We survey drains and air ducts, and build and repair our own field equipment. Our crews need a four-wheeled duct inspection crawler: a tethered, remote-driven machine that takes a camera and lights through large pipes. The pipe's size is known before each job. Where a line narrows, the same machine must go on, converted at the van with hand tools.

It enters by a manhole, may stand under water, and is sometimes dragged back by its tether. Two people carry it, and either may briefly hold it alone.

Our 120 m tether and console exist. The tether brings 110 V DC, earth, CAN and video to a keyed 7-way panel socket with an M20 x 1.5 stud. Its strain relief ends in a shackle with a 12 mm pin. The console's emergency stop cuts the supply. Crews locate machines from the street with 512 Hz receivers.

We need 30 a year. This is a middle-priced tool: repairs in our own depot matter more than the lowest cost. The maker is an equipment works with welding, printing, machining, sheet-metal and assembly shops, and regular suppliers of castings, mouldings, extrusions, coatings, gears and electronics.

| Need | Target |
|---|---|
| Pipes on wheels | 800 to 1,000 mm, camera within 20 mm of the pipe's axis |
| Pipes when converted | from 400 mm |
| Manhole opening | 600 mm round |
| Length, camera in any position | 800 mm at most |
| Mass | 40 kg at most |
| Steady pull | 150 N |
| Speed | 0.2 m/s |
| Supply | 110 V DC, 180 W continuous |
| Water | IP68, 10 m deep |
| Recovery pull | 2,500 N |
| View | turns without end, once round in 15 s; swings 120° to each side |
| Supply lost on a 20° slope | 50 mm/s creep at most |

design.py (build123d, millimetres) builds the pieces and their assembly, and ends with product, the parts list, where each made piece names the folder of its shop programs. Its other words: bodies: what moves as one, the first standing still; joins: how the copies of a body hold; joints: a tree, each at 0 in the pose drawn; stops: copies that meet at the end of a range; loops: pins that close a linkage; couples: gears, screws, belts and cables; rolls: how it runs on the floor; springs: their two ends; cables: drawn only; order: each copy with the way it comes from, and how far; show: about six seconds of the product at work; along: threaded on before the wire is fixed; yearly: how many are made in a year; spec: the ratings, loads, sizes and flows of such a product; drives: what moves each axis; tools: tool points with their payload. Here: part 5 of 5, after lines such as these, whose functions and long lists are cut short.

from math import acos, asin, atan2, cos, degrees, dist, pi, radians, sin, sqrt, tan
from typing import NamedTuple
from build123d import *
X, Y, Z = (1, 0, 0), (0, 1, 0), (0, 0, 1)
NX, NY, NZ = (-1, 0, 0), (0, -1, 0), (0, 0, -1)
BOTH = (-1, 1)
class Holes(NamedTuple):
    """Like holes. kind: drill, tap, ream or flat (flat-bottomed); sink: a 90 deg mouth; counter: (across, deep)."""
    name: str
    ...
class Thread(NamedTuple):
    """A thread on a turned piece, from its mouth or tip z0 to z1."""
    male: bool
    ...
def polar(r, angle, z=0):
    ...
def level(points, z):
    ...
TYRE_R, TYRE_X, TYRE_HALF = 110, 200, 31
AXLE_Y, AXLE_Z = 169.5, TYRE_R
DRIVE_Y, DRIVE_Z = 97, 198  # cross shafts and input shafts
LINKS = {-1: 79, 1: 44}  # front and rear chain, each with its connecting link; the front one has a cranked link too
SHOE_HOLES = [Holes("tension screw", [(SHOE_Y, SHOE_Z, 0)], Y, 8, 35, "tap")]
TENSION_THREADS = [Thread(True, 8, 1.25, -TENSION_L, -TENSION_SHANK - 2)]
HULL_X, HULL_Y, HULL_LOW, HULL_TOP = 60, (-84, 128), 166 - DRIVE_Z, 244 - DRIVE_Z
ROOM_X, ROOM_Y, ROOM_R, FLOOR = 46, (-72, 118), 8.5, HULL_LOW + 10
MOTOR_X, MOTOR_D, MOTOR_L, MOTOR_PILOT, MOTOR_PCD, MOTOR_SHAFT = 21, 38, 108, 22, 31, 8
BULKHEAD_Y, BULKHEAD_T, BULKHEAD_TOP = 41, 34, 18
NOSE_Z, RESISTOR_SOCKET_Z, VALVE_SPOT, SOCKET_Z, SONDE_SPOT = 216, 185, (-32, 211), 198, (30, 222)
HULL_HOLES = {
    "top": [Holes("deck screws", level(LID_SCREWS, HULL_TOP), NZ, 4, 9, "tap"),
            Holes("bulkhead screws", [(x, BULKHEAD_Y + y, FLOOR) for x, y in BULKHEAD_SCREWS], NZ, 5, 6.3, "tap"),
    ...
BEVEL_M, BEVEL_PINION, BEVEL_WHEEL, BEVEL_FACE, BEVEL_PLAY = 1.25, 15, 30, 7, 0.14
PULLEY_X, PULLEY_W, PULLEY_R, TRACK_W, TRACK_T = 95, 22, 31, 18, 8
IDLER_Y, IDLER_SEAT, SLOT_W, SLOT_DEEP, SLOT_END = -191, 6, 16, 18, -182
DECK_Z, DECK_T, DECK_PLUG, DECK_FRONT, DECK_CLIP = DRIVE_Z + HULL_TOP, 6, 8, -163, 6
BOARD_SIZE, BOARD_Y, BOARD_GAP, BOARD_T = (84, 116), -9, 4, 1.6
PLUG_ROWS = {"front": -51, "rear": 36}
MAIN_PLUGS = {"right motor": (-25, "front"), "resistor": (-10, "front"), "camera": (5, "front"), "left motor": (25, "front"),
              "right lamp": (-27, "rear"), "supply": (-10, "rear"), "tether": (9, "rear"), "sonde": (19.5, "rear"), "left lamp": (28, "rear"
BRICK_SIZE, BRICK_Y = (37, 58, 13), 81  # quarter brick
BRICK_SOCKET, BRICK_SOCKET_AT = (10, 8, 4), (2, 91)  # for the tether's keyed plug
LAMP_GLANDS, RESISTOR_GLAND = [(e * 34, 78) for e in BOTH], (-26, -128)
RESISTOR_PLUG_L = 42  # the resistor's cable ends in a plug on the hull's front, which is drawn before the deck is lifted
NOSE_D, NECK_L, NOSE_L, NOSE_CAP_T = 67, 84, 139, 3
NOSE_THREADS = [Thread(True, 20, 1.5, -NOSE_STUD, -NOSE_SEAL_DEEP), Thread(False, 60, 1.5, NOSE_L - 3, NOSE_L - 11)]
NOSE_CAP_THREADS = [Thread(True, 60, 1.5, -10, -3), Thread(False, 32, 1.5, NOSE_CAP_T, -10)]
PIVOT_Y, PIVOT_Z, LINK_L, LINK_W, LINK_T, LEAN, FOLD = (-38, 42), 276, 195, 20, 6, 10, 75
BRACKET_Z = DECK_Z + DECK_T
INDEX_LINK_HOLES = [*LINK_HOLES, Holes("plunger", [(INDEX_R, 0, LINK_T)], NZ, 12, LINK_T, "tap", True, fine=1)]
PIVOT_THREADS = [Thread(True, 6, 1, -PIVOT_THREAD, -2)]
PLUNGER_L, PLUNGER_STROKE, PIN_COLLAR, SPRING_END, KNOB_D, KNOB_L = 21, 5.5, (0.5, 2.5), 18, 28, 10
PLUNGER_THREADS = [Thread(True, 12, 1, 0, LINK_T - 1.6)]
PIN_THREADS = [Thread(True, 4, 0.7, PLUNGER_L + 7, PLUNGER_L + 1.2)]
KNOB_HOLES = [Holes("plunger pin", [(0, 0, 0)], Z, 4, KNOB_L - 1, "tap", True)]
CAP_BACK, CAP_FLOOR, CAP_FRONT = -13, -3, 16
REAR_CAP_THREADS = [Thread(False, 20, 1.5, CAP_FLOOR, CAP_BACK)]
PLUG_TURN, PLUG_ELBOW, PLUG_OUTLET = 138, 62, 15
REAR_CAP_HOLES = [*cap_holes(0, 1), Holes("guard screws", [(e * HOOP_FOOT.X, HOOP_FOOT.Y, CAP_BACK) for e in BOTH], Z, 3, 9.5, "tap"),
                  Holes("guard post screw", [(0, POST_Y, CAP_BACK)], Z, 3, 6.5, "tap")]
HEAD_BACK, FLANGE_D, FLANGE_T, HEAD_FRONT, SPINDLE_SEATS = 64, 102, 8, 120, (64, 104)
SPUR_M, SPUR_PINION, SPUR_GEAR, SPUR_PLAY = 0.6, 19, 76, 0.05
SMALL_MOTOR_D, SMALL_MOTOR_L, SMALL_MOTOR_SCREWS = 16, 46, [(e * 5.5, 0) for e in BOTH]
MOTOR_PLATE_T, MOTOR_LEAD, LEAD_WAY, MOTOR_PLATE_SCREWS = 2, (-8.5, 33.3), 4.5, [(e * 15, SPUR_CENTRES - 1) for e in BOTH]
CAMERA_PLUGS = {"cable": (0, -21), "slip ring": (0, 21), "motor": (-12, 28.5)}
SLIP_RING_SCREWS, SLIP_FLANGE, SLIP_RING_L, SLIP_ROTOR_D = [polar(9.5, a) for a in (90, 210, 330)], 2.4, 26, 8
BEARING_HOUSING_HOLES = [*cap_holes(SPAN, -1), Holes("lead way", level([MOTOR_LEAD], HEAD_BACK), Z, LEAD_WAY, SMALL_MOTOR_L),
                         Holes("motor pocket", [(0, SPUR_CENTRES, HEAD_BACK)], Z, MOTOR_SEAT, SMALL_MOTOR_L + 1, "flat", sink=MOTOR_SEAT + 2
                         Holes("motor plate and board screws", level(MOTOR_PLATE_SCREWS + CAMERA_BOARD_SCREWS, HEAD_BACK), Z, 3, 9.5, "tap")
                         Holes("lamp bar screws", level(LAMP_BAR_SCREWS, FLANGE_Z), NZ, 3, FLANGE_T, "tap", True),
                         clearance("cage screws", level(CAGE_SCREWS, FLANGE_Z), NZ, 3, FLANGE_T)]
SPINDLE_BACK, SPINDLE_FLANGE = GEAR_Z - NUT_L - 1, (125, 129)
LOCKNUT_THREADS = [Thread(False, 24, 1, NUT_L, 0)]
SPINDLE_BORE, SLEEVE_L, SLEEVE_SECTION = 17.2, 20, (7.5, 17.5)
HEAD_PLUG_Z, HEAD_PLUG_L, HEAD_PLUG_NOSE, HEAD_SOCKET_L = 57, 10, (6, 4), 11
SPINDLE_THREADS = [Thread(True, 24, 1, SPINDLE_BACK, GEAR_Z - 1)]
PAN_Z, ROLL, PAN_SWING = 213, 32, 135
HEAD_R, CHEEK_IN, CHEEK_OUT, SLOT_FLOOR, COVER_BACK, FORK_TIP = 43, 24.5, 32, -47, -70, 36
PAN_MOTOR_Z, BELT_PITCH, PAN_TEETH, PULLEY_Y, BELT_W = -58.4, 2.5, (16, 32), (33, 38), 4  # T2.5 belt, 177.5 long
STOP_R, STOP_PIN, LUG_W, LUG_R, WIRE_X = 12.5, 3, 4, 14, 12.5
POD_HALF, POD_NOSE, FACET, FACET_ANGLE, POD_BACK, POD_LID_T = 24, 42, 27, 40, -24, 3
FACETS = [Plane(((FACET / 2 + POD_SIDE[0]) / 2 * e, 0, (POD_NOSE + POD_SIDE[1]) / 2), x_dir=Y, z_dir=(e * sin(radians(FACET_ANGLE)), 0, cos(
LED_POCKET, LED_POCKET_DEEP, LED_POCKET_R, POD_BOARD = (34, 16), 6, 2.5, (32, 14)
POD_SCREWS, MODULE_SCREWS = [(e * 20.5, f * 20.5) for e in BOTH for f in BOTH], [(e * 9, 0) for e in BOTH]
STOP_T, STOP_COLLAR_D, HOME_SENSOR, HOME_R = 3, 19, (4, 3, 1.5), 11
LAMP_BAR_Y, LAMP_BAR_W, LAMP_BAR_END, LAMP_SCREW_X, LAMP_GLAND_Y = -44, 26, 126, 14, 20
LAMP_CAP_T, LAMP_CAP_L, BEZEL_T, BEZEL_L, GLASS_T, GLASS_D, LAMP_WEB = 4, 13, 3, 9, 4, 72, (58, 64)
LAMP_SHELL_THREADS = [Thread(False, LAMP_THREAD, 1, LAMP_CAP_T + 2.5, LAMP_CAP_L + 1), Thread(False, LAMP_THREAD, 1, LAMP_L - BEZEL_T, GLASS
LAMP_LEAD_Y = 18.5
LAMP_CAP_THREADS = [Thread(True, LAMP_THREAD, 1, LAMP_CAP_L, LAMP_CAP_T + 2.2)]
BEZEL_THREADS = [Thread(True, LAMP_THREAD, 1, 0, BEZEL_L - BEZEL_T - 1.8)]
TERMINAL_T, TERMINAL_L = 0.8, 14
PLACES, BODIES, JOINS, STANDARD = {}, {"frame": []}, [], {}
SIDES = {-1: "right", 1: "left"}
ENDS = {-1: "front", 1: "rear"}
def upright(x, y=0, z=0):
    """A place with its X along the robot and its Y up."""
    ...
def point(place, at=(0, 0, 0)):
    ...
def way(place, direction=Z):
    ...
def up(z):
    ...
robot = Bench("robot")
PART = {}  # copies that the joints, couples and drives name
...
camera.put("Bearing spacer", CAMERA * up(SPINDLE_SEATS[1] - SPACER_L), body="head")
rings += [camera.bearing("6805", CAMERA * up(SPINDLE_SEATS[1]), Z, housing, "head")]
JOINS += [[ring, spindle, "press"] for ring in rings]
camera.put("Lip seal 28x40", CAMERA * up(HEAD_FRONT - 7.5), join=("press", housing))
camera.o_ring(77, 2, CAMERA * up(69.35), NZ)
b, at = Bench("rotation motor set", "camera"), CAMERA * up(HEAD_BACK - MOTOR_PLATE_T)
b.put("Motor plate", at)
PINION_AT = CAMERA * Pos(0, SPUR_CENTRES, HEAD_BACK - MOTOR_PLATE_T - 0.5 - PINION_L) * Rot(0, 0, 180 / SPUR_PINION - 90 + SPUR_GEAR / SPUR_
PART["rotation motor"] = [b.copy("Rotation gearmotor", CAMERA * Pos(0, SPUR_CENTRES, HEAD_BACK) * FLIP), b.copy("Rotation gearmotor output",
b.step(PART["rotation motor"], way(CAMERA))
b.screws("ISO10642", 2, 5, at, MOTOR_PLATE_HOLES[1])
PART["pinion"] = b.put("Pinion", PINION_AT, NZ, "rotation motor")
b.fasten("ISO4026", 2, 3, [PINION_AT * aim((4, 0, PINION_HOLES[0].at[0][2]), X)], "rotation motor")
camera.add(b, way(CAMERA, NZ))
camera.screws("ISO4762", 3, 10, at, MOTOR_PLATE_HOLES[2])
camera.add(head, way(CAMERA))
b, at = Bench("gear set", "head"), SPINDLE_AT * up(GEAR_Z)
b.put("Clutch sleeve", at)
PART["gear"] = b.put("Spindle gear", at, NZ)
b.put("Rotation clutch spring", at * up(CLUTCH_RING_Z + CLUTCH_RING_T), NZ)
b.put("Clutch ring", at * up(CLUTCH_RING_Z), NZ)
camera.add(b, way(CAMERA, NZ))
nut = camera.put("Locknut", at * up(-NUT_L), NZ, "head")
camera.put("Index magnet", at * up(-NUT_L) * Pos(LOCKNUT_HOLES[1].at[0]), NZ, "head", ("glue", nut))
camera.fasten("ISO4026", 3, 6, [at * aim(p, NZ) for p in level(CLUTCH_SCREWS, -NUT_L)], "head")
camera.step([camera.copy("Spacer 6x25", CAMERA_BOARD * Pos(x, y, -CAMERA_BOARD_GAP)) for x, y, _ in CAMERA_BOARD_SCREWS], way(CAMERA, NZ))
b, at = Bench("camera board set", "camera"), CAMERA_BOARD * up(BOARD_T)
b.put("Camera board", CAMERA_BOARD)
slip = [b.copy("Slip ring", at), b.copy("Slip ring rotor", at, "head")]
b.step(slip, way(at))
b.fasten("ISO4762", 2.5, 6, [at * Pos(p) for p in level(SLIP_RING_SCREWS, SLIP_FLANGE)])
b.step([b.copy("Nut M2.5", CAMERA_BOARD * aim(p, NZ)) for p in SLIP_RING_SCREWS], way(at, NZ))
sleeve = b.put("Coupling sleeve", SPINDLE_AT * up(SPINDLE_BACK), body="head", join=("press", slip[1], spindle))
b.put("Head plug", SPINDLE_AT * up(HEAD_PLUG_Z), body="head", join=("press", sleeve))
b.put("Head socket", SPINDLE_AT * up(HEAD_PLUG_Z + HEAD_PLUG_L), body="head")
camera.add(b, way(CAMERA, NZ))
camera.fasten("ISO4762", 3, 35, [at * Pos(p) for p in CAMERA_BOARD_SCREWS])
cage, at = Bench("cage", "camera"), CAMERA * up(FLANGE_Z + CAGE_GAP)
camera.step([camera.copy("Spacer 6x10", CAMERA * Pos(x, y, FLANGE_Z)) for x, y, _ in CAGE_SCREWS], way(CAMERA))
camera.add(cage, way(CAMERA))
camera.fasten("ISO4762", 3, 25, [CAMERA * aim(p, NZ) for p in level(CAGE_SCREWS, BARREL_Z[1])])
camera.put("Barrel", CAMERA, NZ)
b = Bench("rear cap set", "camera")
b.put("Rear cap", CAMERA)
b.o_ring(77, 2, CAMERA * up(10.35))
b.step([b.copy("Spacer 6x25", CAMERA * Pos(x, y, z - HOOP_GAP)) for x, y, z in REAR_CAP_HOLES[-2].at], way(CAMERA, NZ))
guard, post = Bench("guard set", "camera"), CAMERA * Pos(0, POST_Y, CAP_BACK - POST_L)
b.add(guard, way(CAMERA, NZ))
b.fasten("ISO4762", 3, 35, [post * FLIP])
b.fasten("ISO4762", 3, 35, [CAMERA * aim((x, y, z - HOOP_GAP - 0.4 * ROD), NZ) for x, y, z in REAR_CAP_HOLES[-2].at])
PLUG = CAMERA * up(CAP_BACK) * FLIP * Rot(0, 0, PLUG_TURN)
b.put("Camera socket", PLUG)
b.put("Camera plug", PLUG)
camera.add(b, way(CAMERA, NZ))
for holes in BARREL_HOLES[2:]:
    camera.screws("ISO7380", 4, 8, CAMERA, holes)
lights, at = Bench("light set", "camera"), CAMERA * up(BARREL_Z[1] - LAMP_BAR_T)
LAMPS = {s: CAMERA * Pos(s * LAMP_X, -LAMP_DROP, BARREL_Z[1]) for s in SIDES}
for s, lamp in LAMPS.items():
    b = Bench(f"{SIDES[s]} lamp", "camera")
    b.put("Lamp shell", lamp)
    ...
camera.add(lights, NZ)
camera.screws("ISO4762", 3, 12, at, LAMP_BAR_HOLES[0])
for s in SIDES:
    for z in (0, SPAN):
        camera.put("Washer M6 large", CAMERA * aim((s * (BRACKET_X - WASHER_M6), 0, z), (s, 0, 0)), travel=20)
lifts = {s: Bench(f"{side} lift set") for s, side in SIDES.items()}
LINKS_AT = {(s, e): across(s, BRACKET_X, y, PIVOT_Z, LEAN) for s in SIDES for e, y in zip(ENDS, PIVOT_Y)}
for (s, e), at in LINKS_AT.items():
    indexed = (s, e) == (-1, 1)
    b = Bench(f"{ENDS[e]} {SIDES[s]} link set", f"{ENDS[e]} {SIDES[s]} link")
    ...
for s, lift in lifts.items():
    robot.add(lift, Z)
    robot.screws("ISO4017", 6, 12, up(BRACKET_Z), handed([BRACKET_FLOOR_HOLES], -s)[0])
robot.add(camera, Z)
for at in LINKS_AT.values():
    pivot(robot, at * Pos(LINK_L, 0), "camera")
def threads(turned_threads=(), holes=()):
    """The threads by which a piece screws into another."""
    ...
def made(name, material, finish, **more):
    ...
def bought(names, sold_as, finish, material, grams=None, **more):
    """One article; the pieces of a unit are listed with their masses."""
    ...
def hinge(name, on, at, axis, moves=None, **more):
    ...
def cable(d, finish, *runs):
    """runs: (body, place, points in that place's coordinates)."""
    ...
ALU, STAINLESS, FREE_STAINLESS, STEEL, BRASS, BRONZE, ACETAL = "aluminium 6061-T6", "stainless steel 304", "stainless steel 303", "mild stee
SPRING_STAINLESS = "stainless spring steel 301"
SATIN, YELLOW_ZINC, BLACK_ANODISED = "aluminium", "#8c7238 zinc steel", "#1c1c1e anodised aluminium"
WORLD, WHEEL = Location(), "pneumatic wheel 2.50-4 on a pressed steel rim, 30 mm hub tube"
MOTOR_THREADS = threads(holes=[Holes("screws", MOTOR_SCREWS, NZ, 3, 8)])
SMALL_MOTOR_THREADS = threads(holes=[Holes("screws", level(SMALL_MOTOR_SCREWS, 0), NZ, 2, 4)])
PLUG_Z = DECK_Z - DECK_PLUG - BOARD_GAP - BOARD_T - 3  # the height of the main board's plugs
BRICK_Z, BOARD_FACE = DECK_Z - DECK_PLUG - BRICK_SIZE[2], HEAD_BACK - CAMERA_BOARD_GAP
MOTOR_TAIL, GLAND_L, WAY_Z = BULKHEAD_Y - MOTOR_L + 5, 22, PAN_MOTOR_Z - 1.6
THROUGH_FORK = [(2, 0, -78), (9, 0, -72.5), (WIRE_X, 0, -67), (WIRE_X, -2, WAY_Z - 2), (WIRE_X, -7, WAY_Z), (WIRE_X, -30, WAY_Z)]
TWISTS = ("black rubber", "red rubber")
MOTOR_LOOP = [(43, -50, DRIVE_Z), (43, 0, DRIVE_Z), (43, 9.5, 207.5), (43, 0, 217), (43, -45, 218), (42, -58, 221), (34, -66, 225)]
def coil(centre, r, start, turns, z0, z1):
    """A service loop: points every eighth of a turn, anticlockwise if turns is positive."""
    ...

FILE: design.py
def from_socket(start):
    """One strand of the head's harness: from the socket it widens to a coil in the spindle's bore, and narrows again."""
    z0, z1, inner, outer, count = HEAD_PLUG_Z + HEAD_PLUG_L + HEAD_SOCKET_L, SPINDLE_FLANGE[1], 1.8, SPINDLE_BORE / 2 - 1.8, 20
    return "head", SPINDLE_AT, [polar(inner + (outer - inner) * min(k, count - k, 4) / 4, start + 45 * k, z0 + (z1 - z0) * k / count) for k in range(count + 1)]


def to_plug(name):
    """A lead's last two points, into a plug of the main board."""
    x, row = MAIN_PLUGS[name]
    outward = 1 if row == "rear" else -1
    return [(x, PLUG_ROWS[row] + outward * gap, PLUG_Z) for gap in (5, -2)]


def to_camera_plug(name):
    return [(*CAMERA_PLUGS[name], BOARD_FACE - BOARD_T - z) for z in (11, 6)]


product = {
    "name": "Four-wheeled duct inspection crawler",
    "yearly": 30,
    "pieces": {
        **{k: v for name in ("Inner plate left", "Inner plate right", "Outer plate left", "Outer plate right", "Top bar", "Bottom bar left", "Bottom bar right", "End bar", "Corner bar", "Top plate left", "Top plate right",
                             "Seal carrier", "Hub", "Deck", "Motor bulkhead", "Pinion spacer", "Cartridge", "Rail left", "Rail right", "Rail spacer", "Sloping cover", "Barrel", "Motor plate", "Pod", "Pod lid",
                             "Stay", "Bearing spacer")
           for k, v in made(name, ALU, SATIN).items()},
        **{k: v for name in ("Axle", "Input shaft", "Cross shaft", "Hub washer", "Idler stub", "Trunnion", "Clutch sleeve", "Clutch ring", "Pinion") for k, v in made(name, FREE_STAINLESS, "stainless steel").items()},
        **{k: v for name in ("End plate", "Towing eye", "Front loop", "Rear guard", "Guard post", "Stop collar", "Cage ring", "Cage hoop", "Cage bar", "Pinion shim", "Cartridge shim", "Seal face")
           for k, v in made(name, STAINLESS, "stainless steel").items()},
        **{k: v for name in ("Shaft bush", "Coupling disc", "Pivot bush", "Friction washer", "Clutch washer", "Clutch plate") for k, v in made(name, BRONZE, "bronze").items()},
        **{k: v for name in ("Wear strip", "Wiper ring") for k, v in made(name, ACETAL, "black plastic").items()},
        **{k: v for name in ("Lift bracket right", "Lift bracket left", "Link") for k, v in made(name, STEEL, YELLOW_ZINC).items()},
        **made("Lamp bar", "structural steel S355", YELLOW_ZINC),
        **{k: v for name, mask in (("Main board", "green"), ("Camera board", "green"), ("Lamp board", "white"), ("Pod LED board", "black")) for k, v in made(name, "FR4", f"{mask} plastic").items()},
        **made("Hull", ALU, SATIN, **threads(holes=HULL_HOLES["front"][:1])),
        **made("Nose", ALU, SATIN, **threads(NOSE_THREADS)),
        **made("Nose cap", ALU, SATIN, **threads(NOSE_CAP_THREADS)),
        **made("Track wheel", ALU, BLACK_ANODISED),
        **made("Idler", ALU, BLACK_ANODISED),
        **made("Sprocket", "steel C45", "blackened steel"),
        **made("Axle sprocket", "steel C45", "blackened steel"),
        **made("Tension screw", FREE_STAINLESS, "stainless steel", **threads(TENSION_THREADS)),
        **made("Tension shoe", ACETAL, "black plastic", **threads(holes=SHOE_HOLES)),
        **made("Gear cover", "PA12", "black plastic"),
        **made("Drive trunnion", FREE_STAINLESS, "stainless steel"),
        **made("Bearing cup", BRASS, "brass"),
        **made("Index link", STEEL, YELLOW_ZINC, **threads(holes=INDEX_LINK_HOLES[1:])),
        **made("Pivot bolt", FREE_STAINLESS, "stainless steel", **threads(PIVOT_THREADS)),
        **made("Plunger body", FREE_STAINLESS, "blackened steel", **threads(PLUNGER_THREADS)),
        **made("Plunger pin", "stainless steel 420", "stainless steel", **threads(PIN_THREADS)),  # hardened: a hand on the lowered camera bends it with 350 MPa
        **made("Plunger spring", STAINLESS, "stainless steel"),
        **made("Knob", BRASS, "brass", **threads(holes=KNOB_HOLES)),
        **made("Rear cap", ALU, SATIN, **threads(REAR_CAP_THREADS, REAR_CAP_HOLES[:2])),
        **made("Bearing housing", ALU, SATIN, **threads(holes=BEARING_HOUSING_HOLES[:2])),
        **made("Spindle", FREE_STAINLESS, "stainless steel", **threads(SPINDLE_THREADS)),
        **made("Locknut", BRASS, "brass", **threads(LOCKNUT_THREADS)),
        **made("Spindle gear", BRASS, "brass"),
        **made("Fork", ALU, "polished aluminium"),
        **made("Cheek cover", ALU, BLACK_ANODISED),
        **made("Cheek gasket", "rubber NBR", "black rubber"),
        **made("Pod gasket", "rubber NBR", "black rubber"),
        **made("Lens frame", "silicone", "#e04a1c rubber"),
        **made("LED frame", "silicone", "#e04a1c rubber"),
        **made("Lamp shell", ALU, "#3584ad anodised aluminium", **threads(LAMP_SHELL_THREADS)),
        **made("Lamp cap", ALU, BLACK_ANODISED, **threads(LAMP_CAP_THREADS)),
        **made("Bezel", ALU, BLACK_ANODISED, **threads(BEZEL_THREADS)),
        **made("Reflector", ALU, "polished aluminium"),

        # Screws are A2-70; the bearings are stainless and sealed (2RS), and go by their size alone
        **{name: {"bought": article, **({"finish": "stainless steel"} if article.startswith("ISO") else {})} for name, article in STANDARD.items()},
        "Washer M6": {"bought": "ISO7089 M6"}, "Drain washer": {"bought": "NYLON M8"}, "Sealing washer": {"bought": "NYLON M5"},
        "Lock nut M6": {"bought": "ISO7040 M6"}, "Lock nut M8": {"bought": "ISO7040 M8"}, "Nut M2.5": {"bought": "ISO4032 M2.5"}, "Cable gland": {"bought": "GLAND M12", "finish": "black plastic"},
        "Pin 3x8": {"bought": "ISO2338 3x8"}, "Pin 4x24": {"bought": "ISO2338 4x24"}, "Pin 5x40": {"bought": "ISO2338 5x40"}, "Index magnet": {"bought": "MAGNET 3x2"},
        **bought("Spring pin 3x12", "slotted spring pin ISO 8752 3 x 12, stainless", "stainless steel", SPRING_STAINLESS),
        **bought("Pivot springs", "pair of disc springs DIN 2093 A 20 x 10.2 x 1.1, stainless, 3.1 high free, 1160 N at 2.55", "stainless steel", SPRING_STAINLESS),
        **bought("Pan clutch spring", "two nested disc springs DIN 2093 C 16 x 8.2 x 0.4, stainless, 1.3 high free, 210 N at 1.1", "stainless steel", SPRING_STAINLESS),
        **bought("Rotation clutch spring", "nested wave spring washer 29.5 x 37, stainless, 3.5 high free, 280 N at 2.1", "stainless steel", SPRING_STAINLESS, 3),
        **bought("Handle sleeve", "spacer sleeve 10 x 6.4 x 8", "stainless steel", STAINLESS),
        **bought("Home sensor", "Hall switch in a flat TO-92 case, 3.3 V, with leads", "black plastic", "PBT-GF30"),
        **bought("Earth terminal", "serrated ring terminal M4", "tin", BRASS),
        **bought("Coupling sleeve", "silicone tube 7.5 x 17.5", "white rubber", "silicone"),
        **bought("Gap pad", "self-adhesive soft thermal gap pad 62 x 13 x 4.5, 5 W/mK", "grey rubber", "silicone", 10),
        **bought("Washer M6 large", "washer DIN 9021 6.4 x 18", "stainless steel", STAINLESS),
        **bought("Washer M8 small", "washer ISO 7092 8.4 x 15", "stainless steel", STAINLESS),
        **bought("V-ring", "V-ring seal VA-32 NBR, 7.5 wide free, 6 fitted", "black rubber", "rubber NBR"),
        **bought("Housing cord", "O-ring 370 x 2 NBR", "black rubber", "rubber NBR"),
        **bought("Key 5x20", "parallel key DIN 6885 A 5 x 5 x 20", "steel", "steel C45"),
        **bought("Key 5x10", "parallel key DIN 6885 A 5 x 5 x 10, stainless", "stainless steel", STAINLESS),
        **bought("Key 6x28", "parallel key DIN 6885 A 6 x 6 x 28, stainless", "stainless steel", STAINLESS),
        **{k: v for size in ("18x32", "25x35", "28x40") for k, v in bought(f"Lip seal {size}", f"twin-lip radial shaft seal {size}x7 NBR, stainless springs, pressure type for 2 bar", "black rubber", "rubber NBR").items()},
        **{k: v for length in (4, 10, 25) for k, v in bought(f"Spacer 6x{length}", f"spacer sleeve 6 x 3.2 x {length}", "stainless steel", STAINLESS).items()},
        **bought("Tyre", WHEEL, "#2a2a2c rubber", "rubber NR", 620),  # cover and inner tube as one
        **bought("Rim", WHEEL, "zinc steel", "steel DC01", 480), **bought("Tyre valve", WHEEL, "brass", BRASS, 8),
        **bought("Front chain", f"roller chain 06B-1, {LINKS[-1]} links with connecting link", "blackened steel", "steel C45", 310),
        **bought("Rear chain", f"roller chain 06B-1, {LINKS[1]} links with connecting link", "blackened steel", "steel C45", 170),
        **bought("Track", "endless polyurethane track belt 18 x 8", "#b8282c rubber", "TPU"),
        **bought("Handle", "polyamide bridge handle, holes 117 apart", "black plastic", "PA6-GF30"),
        **bought("Drive gearmotor", "geared DC motor 38 mm 24 V 60 W 27:1 with encoder", "steel", "steel C45", 620, **MOTOR_THREADS),
        **bought("Drive gearmotor output", "geared DC motor 38 mm 24 V 60 W 27:1 with encoder", "steel", "steel C45"),
        **bought("Bevel pinion", "hardened bevel gear module 1.25, 15 teeth, with ground hollow shank", "steel", "case-hardening steel 16MnCr5"),
        **bought("Bevel wheel", "hardened bevel gear module 1.25, 30 teeth", "steel", "case-hardening steel 16MnCr5"),
        **bought("Rotation gearmotor", "geared DC motor 16 mm 12 V 2 W 375:1 with encoder", "steel", "steel C45", 45, **SMALL_MOTOR_THREADS),
        **bought("Rotation gearmotor output", "geared DC motor 16 mm 12 V 2 W 375:1 with encoder", "steel", "steel C45"),
        **bought("Pan gearmotor", "geared DC motor 16 mm 12 V 2 W 900:1 with encoder", "steel", "steel C45", 48, **SMALL_MOTOR_THREADS),
        **bought("Pan gearmotor output", "geared DC motor 16 mm 12 V 2 W 900:1 with encoder", "steel", "steel C45"),
        **bought("Motor pulley", "timing pulley T2.5, 16 teeth, D bore 3", "aluminium", ALU), **bought("Pod pulley", "timing pulley T2.5, 32 teeth, bore 8, recessed both sides", "aluminium", ALU),
        **bought("Pan belt", "timing belt 4 T2.5 177.5", "black rubber", "TPU"),
        **bought("Slip ring", "capsule slip ring 12.5 mm, 18 ways 1.5 A", "black plastic", "PBT-GF30", 12),
        **bought("Slip ring rotor", "capsule slip ring 12.5 mm, 18 ways 1.5 A", "black plastic", "PBT-GF30", 3),
        **bought("Zoom module", "colour zoom camera module 10x, 12 V 3 W", "black plastic", "PC", 75, **threads(holes=[Holes("screws", level(MODULE_SCREWS, 0), Z, 2.5, 6)])),
        **bought("Lens window", "sapphire window 32 x 19 x 2", "#20262c glass", "glass"), **bought("LED window", "sapphire window 37 x 19 x 2", "clear", "glass"),
        **bought("Lamp glass", "toughened glass disc 72 x 4", "clear", "glass"),
        **bought("Converter", "isolated quarter-brick DC-DC converter 110 V to 24 V 300 W, with keyed sockets", "black plastic", ALU, 70),
        **bought("Sonde", "potted locating sonde 512 Hz, 24 V 1 W, with sealed M12 x 1.5 stud", "black plastic", "PC", 45, **threads([Thread(True, 12, 1.5, 0, -8)])),
        **bought("Braking resistor", "flat aluminium-clad braking resistor 27 ohm 40 W, IP68", "aluminium", ALU, 35),
        **bought("Tether socket", "keyed 7-way bayonet panel socket with earth contact, M20 x 1.5, 250 V 5 A, IP68", "stainless steel", STAINLESS, 45, **threads([Thread(True, 20, 1.5, 0, -8)])),
        **bought("Camera socket", "keyed 8-way panel socket M20 x 1.5, IP68", "stainless steel", STAINLESS, 45, **threads([Thread(True, 20, 1.5, 0, -8), Thread(True, 21, 1, 4.5, 18)])),
        **bought("Camera plug", "keyed 8-way elbow plug with lock ring, IP68", "black plastic", "PA6-GF30", 35, **threads([Thread(False, 21, 1, 4.5, 18)])),
        **bought("Resistor socket", "keyed M12 panel socket, M12 x 1.5 stud, 60 V 4 A, IP68", "stainless steel", STAINLESS, 14, **threads([Thread(True, 12, 1.5, 0, -8), Thread(True, 12, 1, 5, 14)])),
        **bought("Resistor plug", "keyed M12 cable plug with lock ring, 60 V 4 A, IP68", "black plastic", "PA6-GF30", 12, **threads([Thread(False, 12, 1, 5, 14)])),
        **bought("Head plug", "keyed 16-way micro circular plug 8 mm, 1 A", "stainless steel", STAINLESS, 2, **threads([Thread(True, HEAD_PLUG_NOSE[0], 0.5, HEAD_PLUG_L, HEAD_PLUG_L + HEAD_PLUG_NOSE[1])])),
        **bought("Head socket", "keyed 16-way micro circular socket 8 mm with lock ring and crimp contacts, 1 A", "stainless steel", STAINLESS, 2, **threads([Thread(False, HEAD_PLUG_NOSE[0], 0.5, 0, HEAD_PLUG_NOSE[1] + 1)])),
        **bought("Nose gland", "flush potted cable gland M32 x 1.5 for 9 mm cable", "#565c66 plastic", "PVC", **threads([Thread(True, 32, 1.5, -13, -0.5)])),
        **bought("Fill valve", "Schrader fill valve M8 with seal and cap", "black plastic", BRASS, 9, **threads([Thread(True, 8, 1.25, 0, -9)])),
        **bought("Deck cord", "O-ring 178 x 2 NBR", "black rubber", "rubber NBR")},
    "bodies": BODIES,
    "joins": JOINS,
    # The shoes and the idlers' stubs are set by their screws, 14 and 23 at most; they stand fixed as set
    "joints": [
        *(hinge(f"{end} {side} wheel", "frame", (s * TYRE_X, e * AXLE_Y, AXLE_Z), X) for s, side in SIDES.items() for e, end in ENDS.items()),
        *(hinge(f"{side} cross shaft", "frame", (s * PULLEY_X, DRIVE_Y, DRIVE_Z), X) for s, side in SIDES.items()),
        *(hinge(f"{side} motor", "frame", (s * MOTOR_X, BULKHEAD_Y, DRIVE_Z), Y) for s, side in SIDES.items()),
        *(hinge(f"{side} idler", "frame", (s * (PULLEY_X + PULLEY_W / 2), IDLER_Y, DRIVE_Z), X) for s, side in SIDES.items()),
        # The pin holds the lift every 10 deg, from upright to 70; beyond that it lies on its stop
        hinge("lift", "frame", point(LINKS_AT[-1, 1]), X, "rear right link", range=[-LEAN, FOLD - LEAN], after={"plunger": PLUNGER_STROKE}, holds_by=["Plunger pin-1", "Lift bracket right-1"]),
        *(hinge(f"{ENDS[e]} {SIDES[s]} link", "frame", point(at), X) for (s, e), at in LINKS_AT.items() if (s, e) != (-1, 1)),
        hinge("camera level", "rear right link", point(LINKS_AT[-1, 1], (LINK_L, 0, 0)), X, "camera"),
        {"name": "plunger", "type": "slide", "on": "rear right link", "moves": "plunger", "at": point(PLUNGER), "axis": list(NX), "range": [0, PLUNGER_STROKE]},
        hinge("rotation", "camera", point(CAMERA, (0, 0, HEAD_FRONT)), NY, "head"),
        hinge("rotation motor", "camera", point(PINION_AT), NY),
        hinge("pan", "head", point(HEAD), way(HEAD, Y), "pod", range=[-PAN_SWING, PAN_SWING]),
        hinge("pan motor", "head", point(PAN_MOTOR), way(HEAD, Y))],
    "loops": [{"between": [f"{ENDS[e]} {SIDES[s]} link", "camera"], "at": point(at, (LINK_L, 0, 0)), "axis": list(X)} for (s, e), at in LINKS_AT.items() if (s, e) != (-1, 1)],
    "stops": [{"joint": "lift", "at": -LEAN, "between": [PART[-1, -1, "link"], "Lamp bar-1"]}, {"joint": "lift", "at": FOLD - LEAN, "between": [PART[-1, -1, "link"], PART[-1, 1, "link"]]},
              {"joint": "plunger", "at": 0, "between": ["Knob-1", "Plunger body-1"]}, {"joint": "plunger", "at": PLUNGER_STROKE, "between": ["Plunger pin-1", "Plunger body-1"]},
              *({"joint": "pan", "at": e * PAN_SWING, "between": [PART["stop"], pin]} for e, pin in zip(BOTH, PART["stop pins"]))],
    "springs": [{"copy": "Plunger spring-1", "from": ["plunger", point(PLUNGER, (0, 0, PIN_COLLAR[1]))], "to": ["rear right link", point(PLUNGER, (0, 0, SPRING_END))]}],
    "couples": [
        *(couple for s, side in SIDES.items() for couple in (
            {"follows": f"{side} cross shaft", "drive": f"rear {side} wheel", "between": [PART[side, 1, "driver"], PART[side, 1, "sprocket"]], "belt": PART[side, 1, "chain"]},
            {"follows": f"front {side} wheel", "drive": f"{side} cross shaft", "between": [PART[side, -1, "sprocket"], PART[side, -1, "driver"]], "belt": PART[side, -1, "chain"]},
            {"follows": f"{side} motor", "drive": f"{side} cross shaft", "ratio": s * BEVEL_WHEEL / BEVEL_PINION, "between": [PART[side, "pinion"], PART[side, "bevel"]]},
            {"follows": f"{side} idler", "drive": f"{side} cross shaft", "between": [PART[side, "idler"], PART[side, "track wheel"]], "belt": PART[side, "track"]})),
        {"follows": "rotation motor", "drive": "rotation", "ratio": -SPUR_GEAR / SPUR_PINION, "between": [PART["pinion"], PART["gear"]]},
        {"follows": "pan motor", "drive": "pan", "between": [PART["motor pulley"], PART["pod pulley"]], "belt": PART["pan belt"]}],
    "rolls": {"along": list(NY), "wheels": [[f"{end} {side} wheel", PART[side, e, "tyre"]] for side in SIDES.values() for e, end in ENDS.items()]},
    # Wheels: 0.19 N m x 27 x 2 x 27 / 12 x 0.6 is 14 N m; 3000 rpm / 121.5 is 0.28 m/s, and on tracks 3000 rpm / 54 is 0.204 m/s. The controller measures each motor's current, and holds it to the peak's 5 A.
    # Head: the small gearheads bear 0.3 N m, 0.45 at peak, and turn at 7500 rpm / 375 / 4 and / 900 / 2. The peaks are those at which the clutches slip
    "drives": [*({"joint": f"rear {side} wheel", "by": PART[side, "motor"], "rated": 10, "peak": 20, "speed": 148} for side in SIDES.values()),
               {"joint": "rotation", "by": PART["rotation motor"], "rated": 0.9, "peak": 1.3, "speed": 30},
               {"joint": "pan", "by": PART["pan motor"], "rated": 0.3, "peak": 0.4, "speed": 25}],
    "tools": [{"on": "Lens window-1", "at": point(HEAD, (0, 0, POD_NOSE)), "payload_kg": 0}],
    # Supply. The console at the surface holds the mains unit, its fuse and the stop button, which cuts the tether's 110 V and so every drive.
    #   110 V, 2 A     tether socket -> converter; the socket's earth contact -> its own screw in the hull's floor
    #   24 V, 12.5 A   converter -> main board J1, fuse F1 12 A
    #     drive motors, 3.3 A each and 5 A at peak, with their encoders: MOSFET bridges Q3 to Q10 (35 A) with shunts, relays K1 and K2, plugs J2 and J3.
    #       The speed loop holds them at rest. On a stop or a lost supply the relays drop (Q16), part the motors from the bridges and close each over 2.35 ohm (R30 to R33).
    #       From full speed (18 V, winding 0.6 ohm) the 6 A contact then makes 6 A; on 20 deg the robot creeps 30 mm/s
    #     braking resistor, 1 A: comparator U11 and Q2 switch it on at 27 V, fuse F6, J9, the socket in the hull's front, the black cable under the deck;  suppressor D1
    #     floodlights, 0.3 A each: fuses F3 and F4, dimmer Q1, J4 and J5, black cables;  sonde, 0.04 A: fuse F5, Q15, J6
    #     camera, 0.5 A, with CAN and video: fuse F2, J7, red cable;  CAN and video to the tether: J8, a PH plug, which the supply's Micro-Fit doesn't enter
    #   12 V, 1 A      main board U8: gate drivers U5 and U6
    #   3.3 V, 1 A     main board U1: controller, CAN, drive encoders, pressure and tilt sensors
    #   12 V, 1 A      camera board U1: rotation motor, 0.2 A (bridge U5, J3); through J2 and the slip ring the pan motor, 0.2 A (bridge U6), zoom module and pod LEDs (Q1)
    #   3.3 V, 1 A     camera board U2: controller, CAN, video driver, head encoders, index sensor, and through the slip ring the pan's home sensor
    # With the resistor's plug drawn, each lead between hull and deck has a loop that lets the deck stand 100 off for plugging; the rear cap's lets that come 80 off
    "cables": [
        cable(4, "black rubber", ("frame", WORLD, [(2, ROOM_Y[1], SOCKET_Z), *coil((-10, 102), 12, 0, -2, SOCKET_Z, 207), (2, 94.5, 210.5), (*BRICK_SOCKET_AT, BRICK_Z - BRICK_SOCKET[2])])),
        cable(3, "grey rubber", ("frame", WORLD, [(6, ROOM_Y[1], SOCKET_Z - 6), (7, 111, 190)]), ("frame", upright(0), coil((103, 200), 11.5, 270, -2.25, 8.5, 17.5)),
              ("frame", WORLD, [(17, 91.5, 211), (16, 89, 217.4), (14.5, 82.5, 220), (10, 66, 220.4), (8, 52, 220.6), *to_plug("tether")])),
        cable(2, "black rubber", ("frame", WORLD, [(SONDE_SPOT[0], HULL_Y[1] - 8, SONDE_SPOT[1]), (SONDE_SPOT[0], 114, SONDE_SPOT[1]), *coil((31, 101), 8, 180, 2, SONDE_SPOT[1], PLUG_Z), (22, 70, PLUG_Z), (21.5, 52, PLUG_Z), *to_plug("sonde")])),
        cable(2, "#7fae2a rubber", ("frame", WORLD, [(-4, ROOM_Y[1], SOCKET_Z - 2), (-4, 114, SOCKET_Z - 5), (-2, 114, 186)]), ("frame", EARTH, [(0, TERMINAL_L + 5, 3), (0, TERMINAL_L, 1.8)])),
        cable(4, "red rubber", ("frame", WORLD, [(MAIN_PLUGS["supply"][0], BRICK_Y - BRICK_SIZE[1] / 2, PLUG_Z), *to_plug("supply")])),
        *(cable(3, "black rubber", ("frame", WORLD, [(s * (MOTOR_X + 18.5), MOTOR_TAIL, DRIVE_Z), *((s * x, y, z) for x, y, z in MOTOR_LOOP), *to_plug(f"{side} motor")])) for s, side in SIDES.items()),
        *(cable(2.5, "black rubber", ("frame", WORLD, [(x, y, DECK_Z), (x, y, 237), (x, y - 3, 230), (x, y - 10, PLUG_Z), *to_plug(f"{side} lamp")])) for (x, y), side in zip(LAMP_GLANDS, SIDES.values())),
        *(cable(5.5, "black rubber", ("camera", LAMPS[s], [(0, LAMP_LEAD_Y, LAMP_WEB[1] - 4), (0, LAMP_GLAND_Y, LAMP_CAP_L), (0, LAMP_GLAND_Y, -GLAND_L - 4)]), ("camera", WORLD, upper),
                ("frame", WORLD, [*lower, (*gland, BRACKET_Z + GLAND_L + 4), (*gland, DECK_Z)]))
          for s, gland, upper, lower in ((-1, LAMP_GLANDS[0], [(-84, -12, 446), (-63, 28, 436)], [(-60, 70, 421), (-60, 102, 385), (-59, 110, 340), (-48, 100, 307), (-37, 83, 292)]),
                                         (1, LAMP_GLANDS[1], [(88, -10, 448), (60, 60, 437)], [(8, 126, 416), (-12, 143, 386), (-14, 153, 343), (-8, 150, 308), (10, 122, 298), (29, 88, 297)]))),
        cable(9, "#e0281c rubber", ("frame", NOSE_AT, [(0, 0, z) for z in (-11, NECK_L, NOSE_L - 14, NOSE_L, NOSE_L + 5)]), ("frame", WORLD, [(0, -249, 227), (0, -262, 256), (0, -268, 288), (-8, -262, 320), (-15, -232, 346)]),
              ("camera", WORLD, [(-17, -172, 366), (-24, -100, 386), (-32, -40, 411), (-36, 10, 430), (-32, 52, 439)]), ("camera", PLUG, [(PLUG_OUTLET + 19, 0, PLUG_ELBOW - 8), (PLUG_OUTLET, 0, PLUG_ELBOW), (2, 0, PLUG_ELBOW)])),
        cable(4, "grey rubber", ("frame", NOSE_AT, [(0, 0, -11), (0, 0, -15)]), ("frame", WORLD, [(3, -54, 216), (9, -34, 218), (0, -22, 219), (-10, -33, 219), (-16, -46, 219.3), (-17, -58, 219.6), (-7, -68, 223.5), *to_plug("camera")])),
        cable(2, "black rubber", ("frame", DECK, [(-14, RESISTOR_GLAND[1], DECK_T + 9), (-19, RESISTOR_GLAND[1], DECK_T + 9), (-24, RESISTOR_GLAND[1], DECK_T + 7), (*RESISTOR_GLAND, DECK_T + 2), (*RESISTOR_GLAND, 0)])),
        cable(4, "black rubber", ("frame", WORLD, [(*RESISTOR_GLAND, DECK_Z), (*RESISTOR_GLAND, DECK_Z - GLAND_L - 2), (-25.5, -134, 198), (-21, -144, 186), (-10, -148, 183),
                                                   (-1.5, -139, 184.5)]), ("frame", RESISTOR_SOCKET, [(0, 0, RESISTOR_PLUG_L), (0, 0, 20)])),
        cable(2, "black rubber", ("frame", WORLD, [(0, HULL_Y[0] + 8, RESISTOR_SOCKET_Z), (0, -20, RESISTOR_SOCKET_Z), (0, -9, 196), (0, -20, 207), (0, -52, 208), (-5, -63, 216), (-9, -63, 224), *to_plug("resistor")])),
        cable(4, "grey rubber", ("camera", CAMERA, [(0, 0, CAP_BACK + 8), (4, -4, 4), (14, -8, 14), *coil((0, 0), 30, 0, 0.625, 21, 21), (-10, -22, 17), *to_camera_plug("cable")])),
        cable(3.2, "grey rubber", ("camera", CAMERA, [(0, 1, BOARD_FACE - BOARD_T - SLIP_RING_L), (0, 4, 4), (0, 11, 1.5), (0, 18, 4.5), (0, 20.6, 12), *to_camera_plug("slip ring")])),
        # In the head the cores are loose PTFE leads of 0.8: six to each motor in two twists of three, seven to the pod, three to the home sensor
        *(cable(1.7, finish, ("camera", CAMERA * Pos(e * 0.45, e * 0.75), [(-7, 32.4, HEAD_BACK + SMALL_MOTOR_L - 3), (*MOTOR_LEAD, 98), (*MOTOR_LEAD, 70), (*MOTOR_LEAD, 59), *((*CAMERA_PLUGS["motor"], BOARD_FACE + z) for z in (9, 4))]))
          for e, finish in zip(BOTH, TWISTS)),
        cable(3.7, "grey rubber", ("head", SPINDLE_AT, [(0, 0, BOARD_FACE - BOARD_T + 14), (0, 0, HEAD_PLUG_Z)])),
        *(cable(1.7, finish, from_socket(45 + 45 * e), ("head", HEAD * Pos(e * 0.85, 0, -1.3), [*THROUGH_FORK, (WIRE_X / 2 - 1, -37, WAY_Z + 2), *((-2, y, PAN_MOTOR_Z + 1.3) for y in (-30, CHEEK_OUT - 2 - SMALL_MOTOR_L))]))
          for e, finish in zip(BOTH, TWISTS)),
        cable(2.4, "orange rubber", from_socket(270), ("head", HEAD * up(1.3), [*THROUGH_FORK, (WIRE_X, -35, WAY_Z + 2.5), (WIRE_X - 1, -36.8, WAY_Z + 9)]),
              ("head", HEAD, [(-6, -36.5, -43), (-5, -37, -33), (0, -39.3, -20), (0, -39.8, -7.2), (0, -37.7, -2.1), (0, -32.6, 0)]), ("pod", HEAD, [(0, -20, 0), (0, -13.5, 0)])),
        cable(1.7, "grey rubber", from_socket(180), ("head", HEAD * Pos(1.5, 0), [*THROUGH_FORK, (WIRE_X - 1, -33.5, WAY_Z + 4)]), ("head", HEAD, [(10, -33.2, -44), (3, -33, -26), (0, -33, -HOME_R - HOME_SENSOR[1])])),
        *(cable(1.5, "red rubber", ("pod", HEAD * facet.location, [(0, 0, -LED_POCKET_DEEP), (0, 0, -LED_POCKET_DEEP - 14)])) for facet in FACETS)],
    # Chains, tracks and the pan belt are endless, and are laid on with their wheels or over them; they stand as wound in place
    "order": robot.steps,
    "show": [{"move": {"roll": 300}, "seconds": 1.5}, {"light": True, "seconds": 0.3}, {"move": {"pan": 90}, "seconds": 0.8}, {"move": {"rotation": 360}, "seconds": 1.5},
             {"move": {"pan": -90}, "seconds": 0.8}, {"move": {"pan": 0, "plunger": PLUNGER_STROKE}, "seconds": 0.5}, {"move": {"lift": 50}, "seconds": 1},
             {"move": {"plunger": 0}, "seconds": 0.3}, {"move": {"roll": 0}, "seconds": 1.2}],
    "spec": {"grams": 30000, "size": [463, 559, 526], "volts": 110, "watts": 180, "ip": 68,
             # the tether's breaking pull, the whole robot on one handle, ten metres of water, the drive's peak and the lowered camera
             "loads": [{"on": "Towing eye-1", "newtons": 2500, "way": list(Y)}, {"on": "Handle-1", "newtons": 330, "way": list(Z)}, {"in": "Hull-1", "bar": 1},
                       {"joint": "rear right wheel", "newton_metres": 20}, {"joint": "lift", "newton_metres": 10}]},
}
